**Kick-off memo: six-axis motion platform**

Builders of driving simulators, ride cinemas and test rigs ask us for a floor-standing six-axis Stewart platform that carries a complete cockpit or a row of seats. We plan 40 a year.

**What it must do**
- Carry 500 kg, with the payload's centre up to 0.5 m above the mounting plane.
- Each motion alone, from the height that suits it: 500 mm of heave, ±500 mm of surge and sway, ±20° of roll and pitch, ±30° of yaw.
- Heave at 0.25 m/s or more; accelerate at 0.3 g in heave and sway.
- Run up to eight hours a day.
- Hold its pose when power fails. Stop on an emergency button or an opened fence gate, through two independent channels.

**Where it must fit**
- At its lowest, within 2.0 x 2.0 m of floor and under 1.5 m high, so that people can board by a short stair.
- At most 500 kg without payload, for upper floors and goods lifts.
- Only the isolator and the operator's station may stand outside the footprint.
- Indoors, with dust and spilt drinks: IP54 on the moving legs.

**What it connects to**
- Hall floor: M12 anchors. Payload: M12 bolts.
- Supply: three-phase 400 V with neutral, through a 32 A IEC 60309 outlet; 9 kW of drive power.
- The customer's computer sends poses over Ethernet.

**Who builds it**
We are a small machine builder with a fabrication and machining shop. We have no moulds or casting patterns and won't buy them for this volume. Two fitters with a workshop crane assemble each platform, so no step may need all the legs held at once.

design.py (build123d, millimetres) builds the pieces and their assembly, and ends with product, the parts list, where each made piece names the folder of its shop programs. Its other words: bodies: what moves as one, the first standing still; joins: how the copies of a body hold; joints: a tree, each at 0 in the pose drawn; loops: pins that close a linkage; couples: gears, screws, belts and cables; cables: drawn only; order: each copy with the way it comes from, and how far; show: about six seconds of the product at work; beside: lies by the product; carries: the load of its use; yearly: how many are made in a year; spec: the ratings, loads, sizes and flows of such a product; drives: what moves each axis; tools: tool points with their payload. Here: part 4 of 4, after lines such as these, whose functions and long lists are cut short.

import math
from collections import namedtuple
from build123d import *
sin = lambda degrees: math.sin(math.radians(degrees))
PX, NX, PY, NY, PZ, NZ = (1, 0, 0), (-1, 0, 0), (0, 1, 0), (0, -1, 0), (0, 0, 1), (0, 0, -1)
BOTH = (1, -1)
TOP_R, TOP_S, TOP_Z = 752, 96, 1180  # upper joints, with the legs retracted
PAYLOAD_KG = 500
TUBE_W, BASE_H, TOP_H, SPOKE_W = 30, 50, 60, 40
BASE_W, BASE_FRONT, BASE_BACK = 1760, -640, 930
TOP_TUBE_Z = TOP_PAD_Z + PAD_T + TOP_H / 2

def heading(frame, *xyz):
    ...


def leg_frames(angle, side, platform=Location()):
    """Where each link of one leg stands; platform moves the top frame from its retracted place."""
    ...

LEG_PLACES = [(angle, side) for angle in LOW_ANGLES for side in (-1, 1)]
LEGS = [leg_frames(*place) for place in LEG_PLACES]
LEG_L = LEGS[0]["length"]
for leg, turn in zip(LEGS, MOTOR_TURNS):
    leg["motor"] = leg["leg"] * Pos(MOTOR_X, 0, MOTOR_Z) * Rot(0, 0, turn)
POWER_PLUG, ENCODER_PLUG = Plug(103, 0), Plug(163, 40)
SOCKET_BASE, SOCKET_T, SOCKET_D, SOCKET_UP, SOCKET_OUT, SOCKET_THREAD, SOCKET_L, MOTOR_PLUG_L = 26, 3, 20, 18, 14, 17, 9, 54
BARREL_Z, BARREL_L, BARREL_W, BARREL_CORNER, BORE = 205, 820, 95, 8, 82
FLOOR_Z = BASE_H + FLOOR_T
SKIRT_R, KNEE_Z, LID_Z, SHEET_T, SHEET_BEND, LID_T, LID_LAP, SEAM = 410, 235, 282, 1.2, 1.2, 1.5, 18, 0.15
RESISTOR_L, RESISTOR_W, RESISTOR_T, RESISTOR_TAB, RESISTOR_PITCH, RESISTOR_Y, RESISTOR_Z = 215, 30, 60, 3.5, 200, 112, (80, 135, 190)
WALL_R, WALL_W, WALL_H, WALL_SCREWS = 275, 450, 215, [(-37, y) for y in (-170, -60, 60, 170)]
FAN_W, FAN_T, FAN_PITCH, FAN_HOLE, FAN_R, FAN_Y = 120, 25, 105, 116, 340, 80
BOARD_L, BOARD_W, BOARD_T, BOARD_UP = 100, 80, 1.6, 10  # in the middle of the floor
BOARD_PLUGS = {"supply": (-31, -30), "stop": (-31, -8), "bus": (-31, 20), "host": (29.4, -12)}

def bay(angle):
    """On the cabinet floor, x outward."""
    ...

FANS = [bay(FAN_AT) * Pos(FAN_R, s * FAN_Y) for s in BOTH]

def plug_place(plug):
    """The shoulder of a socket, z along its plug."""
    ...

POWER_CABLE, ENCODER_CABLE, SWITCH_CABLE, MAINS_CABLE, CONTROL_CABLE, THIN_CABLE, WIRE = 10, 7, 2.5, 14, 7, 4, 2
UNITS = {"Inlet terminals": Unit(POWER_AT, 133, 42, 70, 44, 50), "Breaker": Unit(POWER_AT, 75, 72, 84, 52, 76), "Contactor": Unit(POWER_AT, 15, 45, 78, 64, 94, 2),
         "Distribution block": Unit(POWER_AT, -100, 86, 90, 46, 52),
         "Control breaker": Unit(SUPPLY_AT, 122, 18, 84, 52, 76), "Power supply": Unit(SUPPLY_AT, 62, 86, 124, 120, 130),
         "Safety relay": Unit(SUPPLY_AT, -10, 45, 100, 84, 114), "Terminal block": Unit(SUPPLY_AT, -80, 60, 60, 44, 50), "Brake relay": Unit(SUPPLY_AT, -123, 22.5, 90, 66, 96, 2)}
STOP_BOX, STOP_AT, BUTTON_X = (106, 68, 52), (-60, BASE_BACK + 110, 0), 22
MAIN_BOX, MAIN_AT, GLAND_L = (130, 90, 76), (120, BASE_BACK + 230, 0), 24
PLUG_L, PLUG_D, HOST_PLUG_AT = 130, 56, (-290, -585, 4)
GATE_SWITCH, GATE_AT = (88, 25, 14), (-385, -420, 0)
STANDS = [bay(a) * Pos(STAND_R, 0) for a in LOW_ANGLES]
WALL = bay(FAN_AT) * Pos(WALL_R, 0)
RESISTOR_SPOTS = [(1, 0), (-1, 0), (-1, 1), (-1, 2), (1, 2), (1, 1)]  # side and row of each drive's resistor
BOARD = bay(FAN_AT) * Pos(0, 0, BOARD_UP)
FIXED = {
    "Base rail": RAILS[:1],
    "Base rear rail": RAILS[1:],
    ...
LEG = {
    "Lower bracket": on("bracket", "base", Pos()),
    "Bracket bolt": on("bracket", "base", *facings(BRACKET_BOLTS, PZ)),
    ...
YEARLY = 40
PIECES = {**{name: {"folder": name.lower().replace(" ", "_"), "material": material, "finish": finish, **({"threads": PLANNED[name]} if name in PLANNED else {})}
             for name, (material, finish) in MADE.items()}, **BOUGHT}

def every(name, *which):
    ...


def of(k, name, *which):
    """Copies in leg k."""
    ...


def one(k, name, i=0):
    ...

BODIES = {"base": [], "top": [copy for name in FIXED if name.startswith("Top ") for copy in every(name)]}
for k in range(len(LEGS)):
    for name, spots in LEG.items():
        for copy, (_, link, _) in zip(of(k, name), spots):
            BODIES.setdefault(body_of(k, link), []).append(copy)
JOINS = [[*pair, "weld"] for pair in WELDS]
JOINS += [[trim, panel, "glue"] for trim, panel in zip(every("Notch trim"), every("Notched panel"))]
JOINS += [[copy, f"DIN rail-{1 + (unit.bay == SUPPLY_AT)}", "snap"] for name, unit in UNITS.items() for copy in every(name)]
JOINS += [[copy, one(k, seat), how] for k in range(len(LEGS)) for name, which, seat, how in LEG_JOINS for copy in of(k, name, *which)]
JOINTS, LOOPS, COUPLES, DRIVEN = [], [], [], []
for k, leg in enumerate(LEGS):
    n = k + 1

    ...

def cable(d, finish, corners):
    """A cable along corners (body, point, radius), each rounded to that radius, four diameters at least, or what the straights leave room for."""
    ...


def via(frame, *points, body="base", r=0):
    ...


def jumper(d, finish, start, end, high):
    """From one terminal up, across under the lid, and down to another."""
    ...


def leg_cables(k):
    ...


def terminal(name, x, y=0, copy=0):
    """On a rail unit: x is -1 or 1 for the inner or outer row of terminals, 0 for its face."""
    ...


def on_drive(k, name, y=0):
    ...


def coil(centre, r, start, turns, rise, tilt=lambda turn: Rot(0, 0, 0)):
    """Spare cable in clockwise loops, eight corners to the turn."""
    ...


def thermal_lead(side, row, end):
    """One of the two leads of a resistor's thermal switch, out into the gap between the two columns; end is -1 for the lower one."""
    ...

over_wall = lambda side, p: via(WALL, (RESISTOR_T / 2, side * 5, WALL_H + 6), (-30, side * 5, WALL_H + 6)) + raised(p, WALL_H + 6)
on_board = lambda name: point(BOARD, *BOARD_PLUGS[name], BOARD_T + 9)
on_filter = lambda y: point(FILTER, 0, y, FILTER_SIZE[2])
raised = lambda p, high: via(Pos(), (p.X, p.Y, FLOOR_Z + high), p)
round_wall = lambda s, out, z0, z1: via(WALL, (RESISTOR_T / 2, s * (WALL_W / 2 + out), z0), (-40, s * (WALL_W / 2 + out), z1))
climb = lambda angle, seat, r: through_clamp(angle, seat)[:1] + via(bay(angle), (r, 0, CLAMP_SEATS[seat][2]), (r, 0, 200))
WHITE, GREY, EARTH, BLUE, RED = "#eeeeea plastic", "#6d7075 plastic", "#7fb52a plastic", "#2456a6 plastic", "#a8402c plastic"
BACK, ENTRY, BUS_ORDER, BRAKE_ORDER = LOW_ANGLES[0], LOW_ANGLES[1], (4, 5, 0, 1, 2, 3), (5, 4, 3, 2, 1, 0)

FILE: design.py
# Rails, all inside the cabinet
#   3 x 400 V + N, 20 A: mains plug - 5G4 lead - main switch - 5G4 lead - inlet terminals - C20 breaker - filter - contactor 1 - contactor 2 - distribution block - one 4G2.5 lead to each drive (3 A, 13 A peak).
#   230 V, 2.4 A: filter - C6 breaker - power supply.
#   24 V, 20 A: power supply - fused terminal block - controller and two fans (0.2 A each), and a chain to the drives' logic (6 x 0.5 A).
#   24 V, 1 A, fused 2 A: terminal block - the thermal switches of all six braking resistors in series - the safety relay's own supply and the feed of its contacts.
#   24 V through the safety relay's delayed contacts, a channel each: the coils of contactor 1 and brake relay 1, those of contactor 2 and brake relay 2, and the drives' safe-torque-off
#   inputs, on two more cores of the logic chain.
#   24 V, 5.4 A, fused 8 A: terminal block - brake relay 1 - brake relay 2 - a chain of its own to the drives' brake terminals (6 x 0.9 A).
# Motor and brake k: drive k, by the power cable (4G1.5 + 2 x 0.75).   Encoder k: drive k, by the encoder cable.   Two limit switches: inputs of drive k.
# Braking resistor k: drive k.   Drives: CAN chain from the controller.   Host: Ethernet to the controller.
# Stop button and gate switch: two channels each of the safety relay, which reports to the controller, stops the drives, and then opens both contactors and both brake relays:
# the brakes fall in whatever the drives' outputs do. A resistor that overheats takes the 24 V off all four coils, and the safety relay stays open after it has cooled.
# Reset button, on two more cores of the stop lead: the relay closes only when it is pressed and let go, and the mirror contacts show that both contactors and both brake relays had opened.
# Earth: the mains lead's PE core - PE inlet terminal - floor screw, lid screw, filter and the distribution block's PE bar - power supply, drives and their motors, each on bare metal.
CABLES = [
    *[c for k in range(len(LEGS)) for c in leg_cables(k)],
    cable(MAINS_CABLE, "black rubber", via(FIXED["Mains plug"][0], (0, 0, 0)) + via(Pos(MAIN_AT), (-MAIN_BOX[0] / 2 - GLAND_L, 0, PLUG_D / 2))),
    cable(MAINS_CABLE, "black rubber", via(Pos(MAIN_AT), (MAIN_BOX[0] / 2 + GLAND_L, 0, PLUG_D / 2), (190, 0, PLUG_D / 2)) + via(Pos(), (MAIN_AT[0] + 190, BASE_BACK + 40, BASE_H + 10))
          + via(bay(BACK), (700, -310, 6), (620, -110, 12), (520, -20, 11)) + climb(BACK, "mains", 330) + raised(terminal("Inlet terminals", 1), 200)),
    jumper(11, GREY, terminal("Inlet terminals", -1, -10), terminal("Breaker", 1), 135),
    jumper(11, GREY, terminal("Breaker", -1), on_filter(50), 125),
    jumper(11, GREY, on_filter(-50), terminal("Contactor", 1), 140),
    jumper(11, GREY, terminal("Contactor", -1), terminal("Contactor", 1, 0, 1), 135),
    jumper(11, GREY, terminal("Contactor", -1, 0, 1), terminal("Distribution block", 1), 125),
    *[jumper(9.5, GREY, terminal("Distribution block", 0, 12 * k - 30), on_drive(k, "mains"), 216) for k in range(len(LEGS))],
    *[cable(THIN_CABLE, WHITE, via(WALL, (RESISTOR_T / 2, s * (RESISTOR_Y + RESISTOR_L / 2 - 14), RESISTOR_Z[row])) + round_wall(s, 26 - 5 * row, RESISTOR_Z[row], 210)
            + raised(on_drive(k, "resistor"), 210)) for k, (s, row) in enumerate(RESISTOR_SPOTS)],
    jumper(8, GREY, on_filter(0), terminal("Control breaker", 1), 206),
    jumper(6, GREY, terminal("Control breaker", -1), terminal("Power supply", -1, 25), 150),
    jumper(7, BLUE, terminal("Power supply", 1, -25), terminal("Terminal block", 1), 155),
    jumper(6, BLUE, terminal("Terminal block", -1), on_drive(0, "logic"), 206),
    jumper(WIRE, BLUE, terminal("Terminal block", 0, 20), terminal("Safety relay", 1, -11), 125),  # 0 V
    # the thermal switches, in silicone wire: down one column of resistors and up the other
    cable(WIRE, RED, thermal_lead(-1, 2, 1) + over_wall(-1, terminal("Terminal block", -1, 20))),
    *[cable(WIRE, RED, thermal_lead(s, row, 1) + thermal_lead(s, row + 1, -1)[::-1]) for s in BOTH for row in (0, 1)],
    cable(WIRE, RED, [thermal_lead(s, 0, -1)[0] for s in BOTH]),
    cable(WIRE, RED, thermal_lead(1, 2, 1) + over_wall(1, terminal("Safety relay", 1, -18))),
    # the brakes' supply
    jumper(5, BLUE, terminal("Terminal block", 1, -20), terminal("Brake relay", -1), 125),
    jumper(5, BLUE, terminal("Brake relay", 1), terminal("Brake relay", -1, 0, 1), 140),
    jumper(5, BLUE, terminal("Brake relay", 1, 0, 1), on_drive(BRAKE_ORDER[0], "brake", -12), 202),
    *[jumper(5, BLUE, on_drive(a, "brake", 12), on_drive(b, "brake", -12), 202) for a, b in zip(BRAKE_ORDER, BRAKE_ORDER[1:])],
    *[jumper(THIN_CABLE, BLUE, terminal("Safety relay", -1, 14 * k - 7), terminal("Brake relay", 0, 0, k), 160 + 10 * k) for k in (0, 1)],  # their coils
    jumper(THIN_CABLE, BLUE, terminal("Terminal block", 0, 6), on_board("supply"), 200),
    *[cable(1.6, colour, raised(terminal("Terminal block", 0, 2 * s - 8 - 12 * k), 195)[::-1] + round_wall(1, 34 + s, 40, 195)[::-1] + via(WALL, (RESISTOR_T + 40, WALL_W / 2 + 15 + s, 40))
            + via(fan, (35 + 2 * s, FAN_W / 2 - 5, 40), (35 + 2 * s, FAN_W / 2 - 5, FAN_T))) for k, fan in enumerate(FANS) for s, colour in zip(BOTH, ("red plastic", "black plastic"))],
    # the feedback loop, through the four mirror contacts
    jumper(WIRE, BLUE, terminal("Safety relay", 0, 7), terminal("Contactor", 0, 12), 208),
    jumper(WIRE, BLUE, terminal("Contactor", 0, -12), terminal("Contactor", 0, -12, 1), 125),
    jumper(WIRE, BLUE, terminal("Contactor", 0, 12, 1), terminal("Brake relay", 0, 7, 1), 212),
    jumper(WIRE, BLUE, terminal("Brake relay", 0, -7, 1), terminal("Brake relay", 0, -7), 115),
    jumper(WIRE, BLUE, terminal("Brake relay", 0, 7), terminal("Safety relay", 0, -7), 135),
    *[jumper(THIN_CABLE, BLUE, terminal("Safety relay", -1, 14 * k), terminal("Contactor", -1, 15, k), 198) for k in (0, 1)],
    jumper(THIN_CABLE, BLUE, terminal("Safety relay", -1, -14), on_board("stop"), 204),
    jumper(5, BLUE, terminal("Safety relay", 1, 14), on_drive(0, "logic", -12), 202),
    *[jumper(7, BLUE, on_drive(k, "logic", 12), on_drive(k + 1, "logic", -12), 206) for k in range(len(LEGS) - 1)],
    jumper(THIN_CABLE, "#6a3d9a plastic", on_board("bus"), on_drive(BUS_ORDER[0], "bus", -12), 198),
    *[jumper(THIN_CABLE, "#6a3d9a plastic", on_drive(a, "bus", 12), on_drive(b, "bus", -12), 198) for a, b in zip(BUS_ORDER, BUS_ORDER[1:])],
    *[cable(THIN_CABLE, EARTH, via(lug, (20, 0, 3), (40 + 110 * k, 0, 3)) + (via(lug, (40, 0, 110)) if not k else []) + raised(terminal("Inlet terminals", -1, 9 + 6 * k), (110, LID_Z - LID_T - FLOOR_Z - 3)[k]))
      for k, lug in enumerate(FIXED["Earth lug"])],
    jumper(THIN_CABLE, EARTH, terminal("Inlet terminals", 0, 15), terminal("Distribution block", -1), 165),
    jumper(THIN_CABLE, EARTH, terminal("Inlet terminals", 1, 15), on_filter(68), 100),
    jumper(THIN_CABLE, EARTH, terminal("Distribution block", -1, -20), terminal("Power supply", -1, 38), 190),
    cable(CONTROL_CABLE, "black rubber", via(FIXED["Stop button"][0], (BUTTON_X - STOP_BOX[0] / 2 - GLAND_L, 0, 20), (-210, 0, 20)) + via(Pos(), (-270, BASE_BACK + 25, BASE_H + 8), (-270, 620, BASE_H + 8))
          + climb(BACK, "control", 360) + raised(terminal("Safety relay", 1, -4), 200)),
    cable(CONTROL_CABLE, "black rubber", via(FIXED["Gate switch"][0], (0, 0, GATE_SWITCH[2] / 2), (-45, 0, GATE_SWITCH[2] / 2)) + coil((-525, -380, 50), 90, 0, 5.75, (0, 0, -7.5))[::-1]
          + via(bay(ENTRY), (520, -20, 36)) + climb(ENTRY, "control", 360) + raised(terminal("Safety relay", 1, 5), 200)),
    cable(THIN_CABLE, WHITE, via(FIXED["Host plug"][0], (0, 0, 0), (-20, 0, 0))
          + coil((-335, -560, 54), 50, -90, 5.25, (-18, 0, 0), lambda turn: Rot(0, 0, 40 * sin(130 * turn)) * Rot(90, 0, 0))
          + via(bay(ENTRY), (570, 60, 40)) + climb(ENTRY, "thin", 335)
          + via(BOARD, *[(x, BOARD_PLUGS["host"][1], z) for x, z in ((80, 200 - BOARD_UP), (80, 8), (BOARD_PLUGS["host"][0], 8))])),
]


# ---------------------------------------------------------------- order of assembly
def put(names, frame, way, travel, **more):
    return {"put": names, "from": heading(frame, *way), "travel": travel, **more}


def each(names, frames, way, travel):
    return [put([name], frame, way, travel) for name, frame in zip(names, frames)]


def group(name, steps, frame, way, travel):
    return [{"group": name, "steps": steps}, put(["@" + name], frame, way, travel)]


def leg_order(k):
    n, frames = k + 1, LEGS[k]
    leg, fork, shaft, pillow = (frames[name] for name in ("leg", "fork", "shaft", "pillow"))
    first = lambda *names: {"put": [one(k, name) for name in names]}
    along = lambda name, way, travel, *which: put(of(k, name, *which), leg, way, travel)

    def axial(name, travel, *which, way=PZ):
        """Each copy comes along its own axis."""
        return [put([one(k, name, i)], frames[LEG[name][i][0]] * LEG[name][i][2], way, travel) for i in which or range(len(LEG[name]))]

    def pinned(i, pin, which):
        return [*axial(pin, 160, which), *axial("Pin set screw", 25, i), *axial("Pin cap", 30, i), *axial("Pin screw", 30, i), *axial("Grease nipple", 15, i)]

    def plugged(name, plug):
        """In toward the motor's face, then along it onto its socket."""
        socket = frames["motor"] * plug_place(plug)
        return {"put": of(k, name), "path": [heading(socket, 0, 0, SOCKET_L + 3), heading(socket, 120, 0, 0)]}

    def cheeks(*which):
        return [*axial("Joint O-ring", 10, *which), *axial("Joint shim", 10, *which)]

    def rings(name, i, frame, way, travel):
        return put([one(k, name + " outer", i), one(k, name + " inner", i)], frame, way, travel)

    barrel = [first("Barrel"), along("Key rail", PZ, BARREL_L), along("Rail screw", PX, 20), *axial("Grease plug", 15)]
    cap = [first("Front cap"), along("Guide bush", NZ, 70), along("Wiper", PZ, 15), along("Front bumper", NZ, 30)]
    housing = [first("Bearing housing"), along("Rear bumper", PZ, 30), *axial("Breather", 15)]
    reducer = [first("Reducer case", "Reducer output", "Reducer input"), along("Motor plate", NZ, 80), along("Reducer screw", NZ, 80), along("Key", PX, 20, 1)]
    box = [first("Belt box"), along("Rear fork", NZ, 20), along("Fork screw", PZ, 100)]
    cross = [first("Cross block"), *axial("Needle bearing", 25, 0, 1, 2, 3), *cheeks(0, 1, 2, 3)]
    swivel = [first("Rod end"), *axial("Needle bearing", 25, 4, 5), along("Swivel seal", PZ, 15), along("Swivel stud", PZ, 60), along("Stud locknut", NZ, 20)]
    pillow_block = [first("Pillow block"), rings("Shaft bearing", 0, pillow, PX, 35), put(of(k, "Shaft seal", 0), pillow, PX, 15),
                    put(of(k, "Swivel shaft"), pillow, PX, 120), rings("Shaft bearing", 1, pillow, NX, 35), put(of(k, "Shaft seal", 1), pillow, NX, 15),
                    *axial("Shaft shim", 20), *axial("Shaft cap", 20), *axial("Shaft screw", 45), *axial("Needle bearing", 25, 6, 7), *cheeks(4, 5)]
    piston = [first("Piston"), along("Wear ring", NZ, 30, 0), along("Wear ring", PZ, 30, 1), {"put": of(k, "Magnet ring"), "in_place": "opened"}, along("Key shoe", PX, 20)]
    steps = [first("Ball screw", "Ball nut"), *group(f"piston {n}", piston, leg, PZ, 720), along("Nut screw", NZ, 170),
             along("Tip bush", PZ, 30), *axial("Pin cap", 15, 3), *axial("Pin screw", 30, 3), along("Rod", PZ, 560),
             *group(f"housing {n}", housing, leg, NZ, 140), along("Support ring", NZ, 100), *[rings("Screw bearing", i, leg, NZ, 100) for i in (0, 1)], along("Screw locknut", NZ, 70), along("Bearing shim", NZ, 70),
             *group(f"barrel {n}", barrel, leg, PZ, 900), along("Gear plate", NZ, 70), along("Rear tie screw", NZ, 140),
             *group(f"cap {n}", cap, leg, PZ, 150), along("Front tie screw", PZ, 70), *axial("Cap set screw", 15),
             *group(f"reducer {n}", reducer, leg, PZ, 1000), along("Clamp screw", NZ, 70), along("Tension lug", PX, 15), along("Cable clip", PX, 15),
             along("Lug screw", PX, 25), along("Tension screw", PX, 40),
             along("Key", PX, 15, 0), along("Motor pulley", NZ, 70), along("Screw pulley", NZ, 55), along("Belt", NZ, 45), along("Pulley flange", NZ, 15), along("Flange bolt", NZ, 25),
             put(of(k, "Motor case") + of(k, "Motor rotor"), leg, PZ, 880), along("Motor screw", PZ, 260), *axial("Hub screw", 85), *axial("Reducer plug", 15),
             *group(f"box {n}", box, leg, NZ, 70), *[{"put": of(k, "Plate screw", i, i + 2, i + 4), "path": [heading(leg, 0, 0, 30), heading(leg, 0, s * 90, 0)]} for i, s in enumerate(BOTH)],
             *axial("End gasket", 10), *axial("End cover", 10),
             along("End screw", NX, 25, 0, 1, 2, 3), along("End screw", PX, 25, 4, 5, 6, 7),
             *group(f"cross block {n}", cross, frames["cross"], NZ, 70), *pinned(1, "Joint pin", 1),
             *group(f"swivel unit {n}", swivel, leg, PZ, 60), along("Rod fork", PZ, 40), *axial("Fork set screw", 20), along("Swivel nipple", PZ, 100),
             *group(f"pillow block {n}", pillow_block, fork, PZ, 110), *pinned(2, "Fork pin", 0)]
    bracket = [first("Lower bracket"), put(of(k, "Dowel", 0, 1), WORLD, NZ, 20)]
    way_in = [heading(frames["bracket"], 0, LEG_PLACES[k][1] * 60, 0), heading(pillow, 500, 0, 0)]  # sideways into the bracket's ears, and under the top pad
    return [*group(f"bracket {n}", bracket, WORLD, PZ, 120), put(of(k, "Bracket bolt"), WORLD, PZ, 100),
            {"group": f"cylinder {n}", "steps": steps}, {"put": [f"@cylinder {n}"], "path": way_in}, *pinned(0, "Joint pin", 0),
            put(of(k, "Dowel", 2, 3), WORLD, PZ, 100), put(of(k, "Pillow screw"), WORLD, PZ, 100),
            plugged("Power plug", POWER_PLUG), plugged("Encoder plug", ENCODER_PLUG), *axial("Limit switch", 15, way=PX), *axial("Slot cover", 15, way=PX)]


def lowered(*names, travel=80):
    return [put(every(name), WORLD, PZ, travel) for name in names]


WORLD = Pos()
COVER = [{"put": ["Lid-1"]}, put(every("Plain panel"), WORLD, NZ, 240), put(every("Notched panel"), WORLD, NZ, 240), *lowered("Handle"), put(every("Handle screw"), WORLD, NZ, 20),
         *lowered("Lid earth screw"), put(["Earth lug-2"], WORLD, NZ, 20), put(every("Lid earth nut"), WORLD, NZ, 20), put(every("Notch trim"), WORLD, NZ, 70)]
TOP = [{"put": ["Top hub-1"]}, *lowered("Top spoke"), put(["Top cover plate-1"], WORLD, NZ, 30), put(["Top cover plate-2"], WORLD, PZ, 30),
       *lowered("Top short tube", "Top long tube", "Top sleeve"), put(every("Top pad"), WORLD, NZ, 30)]
ORDER = [{"put": ["Base spine-1"]}, *lowered("Base rail", "Base rear rail", "Base cross tube", "Base side", "Base sleeve", "Base diagonal", "Base brace", "Base gusset", "Base pad", "Cabinet floor", "Cover lug", "DIN rail")]
for k, stand in enumerate(STANDS):
    pair = (2 * k, 2 * k + 1)
    ORDER += group(f"drives {k + 1}", [{"put": every("Drive bracket", k)}, put(every("Servo drive", *pair), stand, PX, 20), put(every("Drive screw", *range(4 * k, 4 * k + 4)), stand, PX, 200)],
                   WORLD, PZ, 220)
RESISTOR_BANK = [{"put": every("Resistor wall")}, put(every("Braking resistor"), WALL, PX, 60), put(every("Resistor screw"), WALL, PX, 60)]
# The legs' cables are wired to the drives before the cover goes on; their plugs and switches go on the legs last.
# The top frame waits on a stand at its lowest height, and the legs go in one by one, each fixed at both ends before the next.
ORDER += [*lowered("Fan", "Fan screw", "Mains filter", "Cable clamp", travel=220), *group("resistors", RESISTOR_BANK, WORLD, PZ, 230),
          put(["Earth lug-1"], WORLD, PZ, 220), *lowered("Foot screw", "Floor screw", travel=220),
          *[put([copy], WORLD, PZ, 220) for name in UNITS for copy in every(name)], *lowered("Board spacer", "Controller board", "Board screw", travel=220),
          *group("cover", COVER, WORLD, PZ, 260), *each(every("Cover screw"), FIXED["Cover screw"], PZ, 30),
          *group("top frame", TOP, WORLD, PZ, 60), *[step for k in range(len(LEGS)) for step in leg_order(k)],
          *lowered("Main switch", "Mains plug", "Gate switch", "Host plug", "Stop button", travel=60)]


def pose(x=0, y=0, z=260, roll=0, pitch=0, yaw=0):
    """The six strokes for a shift and turn of the top frame about the middle of its joints."""
    platform = Pos(x, y, TOP_Z + z) * Rot(roll, pitch, yaw) * Pos(0, 0, -TOP_Z)
    return {f"leg {k + 1}": round(leg_frames(*place, platform)["length"] - LEG_L, 1) for k, place in enumerate(LEG_PLACES)}


SHOW = [(pose(z=480), 1.5), (pose(roll=14), 1.3), (pose(pitch=14), 0.9), (pose(x=240), 0.8), (pose(y=-240), 0.6), (pose(yaw=20), 0.8), (pose(z=0), 1.2)]
product = {
    "name": "Six-axis Stewart motion platform",
    "yearly": YEARLY,
    "pieces": PIECES,
    "bodies": BODIES,
    "joins": JOINS,
    "joints": JOINTS,
    "loops": LOOPS,
    "couples": COUPLES,
    "drives": DRIVEN,
    "tools": [{"on": "Top hub-1", "at": [0, 0, TOP_TUBE_Z + TOP_H / 2], "payload_kg": PAYLOAD_KG}],
    "carries": [{"on": every("Top long tube"), "newtons": round(PAYLOAD_KG * 9.81)}],
    "cables": CABLES,
    "order": ORDER,
    "show": [{"move": move, "seconds": seconds} for move, seconds in SHOW],
    "beside": ["Stop button-1", "Gate switch-1", "Main switch-1", "Mains plug-1", "Host plug-1"],
    "spec": {"grams": 380000, "volts": 400, "watts": 9000,
             "loads": [{"on": "Top hub-1", "newtons": round(PAYLOAD_KG * 9.81), "way": NZ, "at": [0, 0, TOP_TUBE_Z + TOP_H / 2]}]},
}
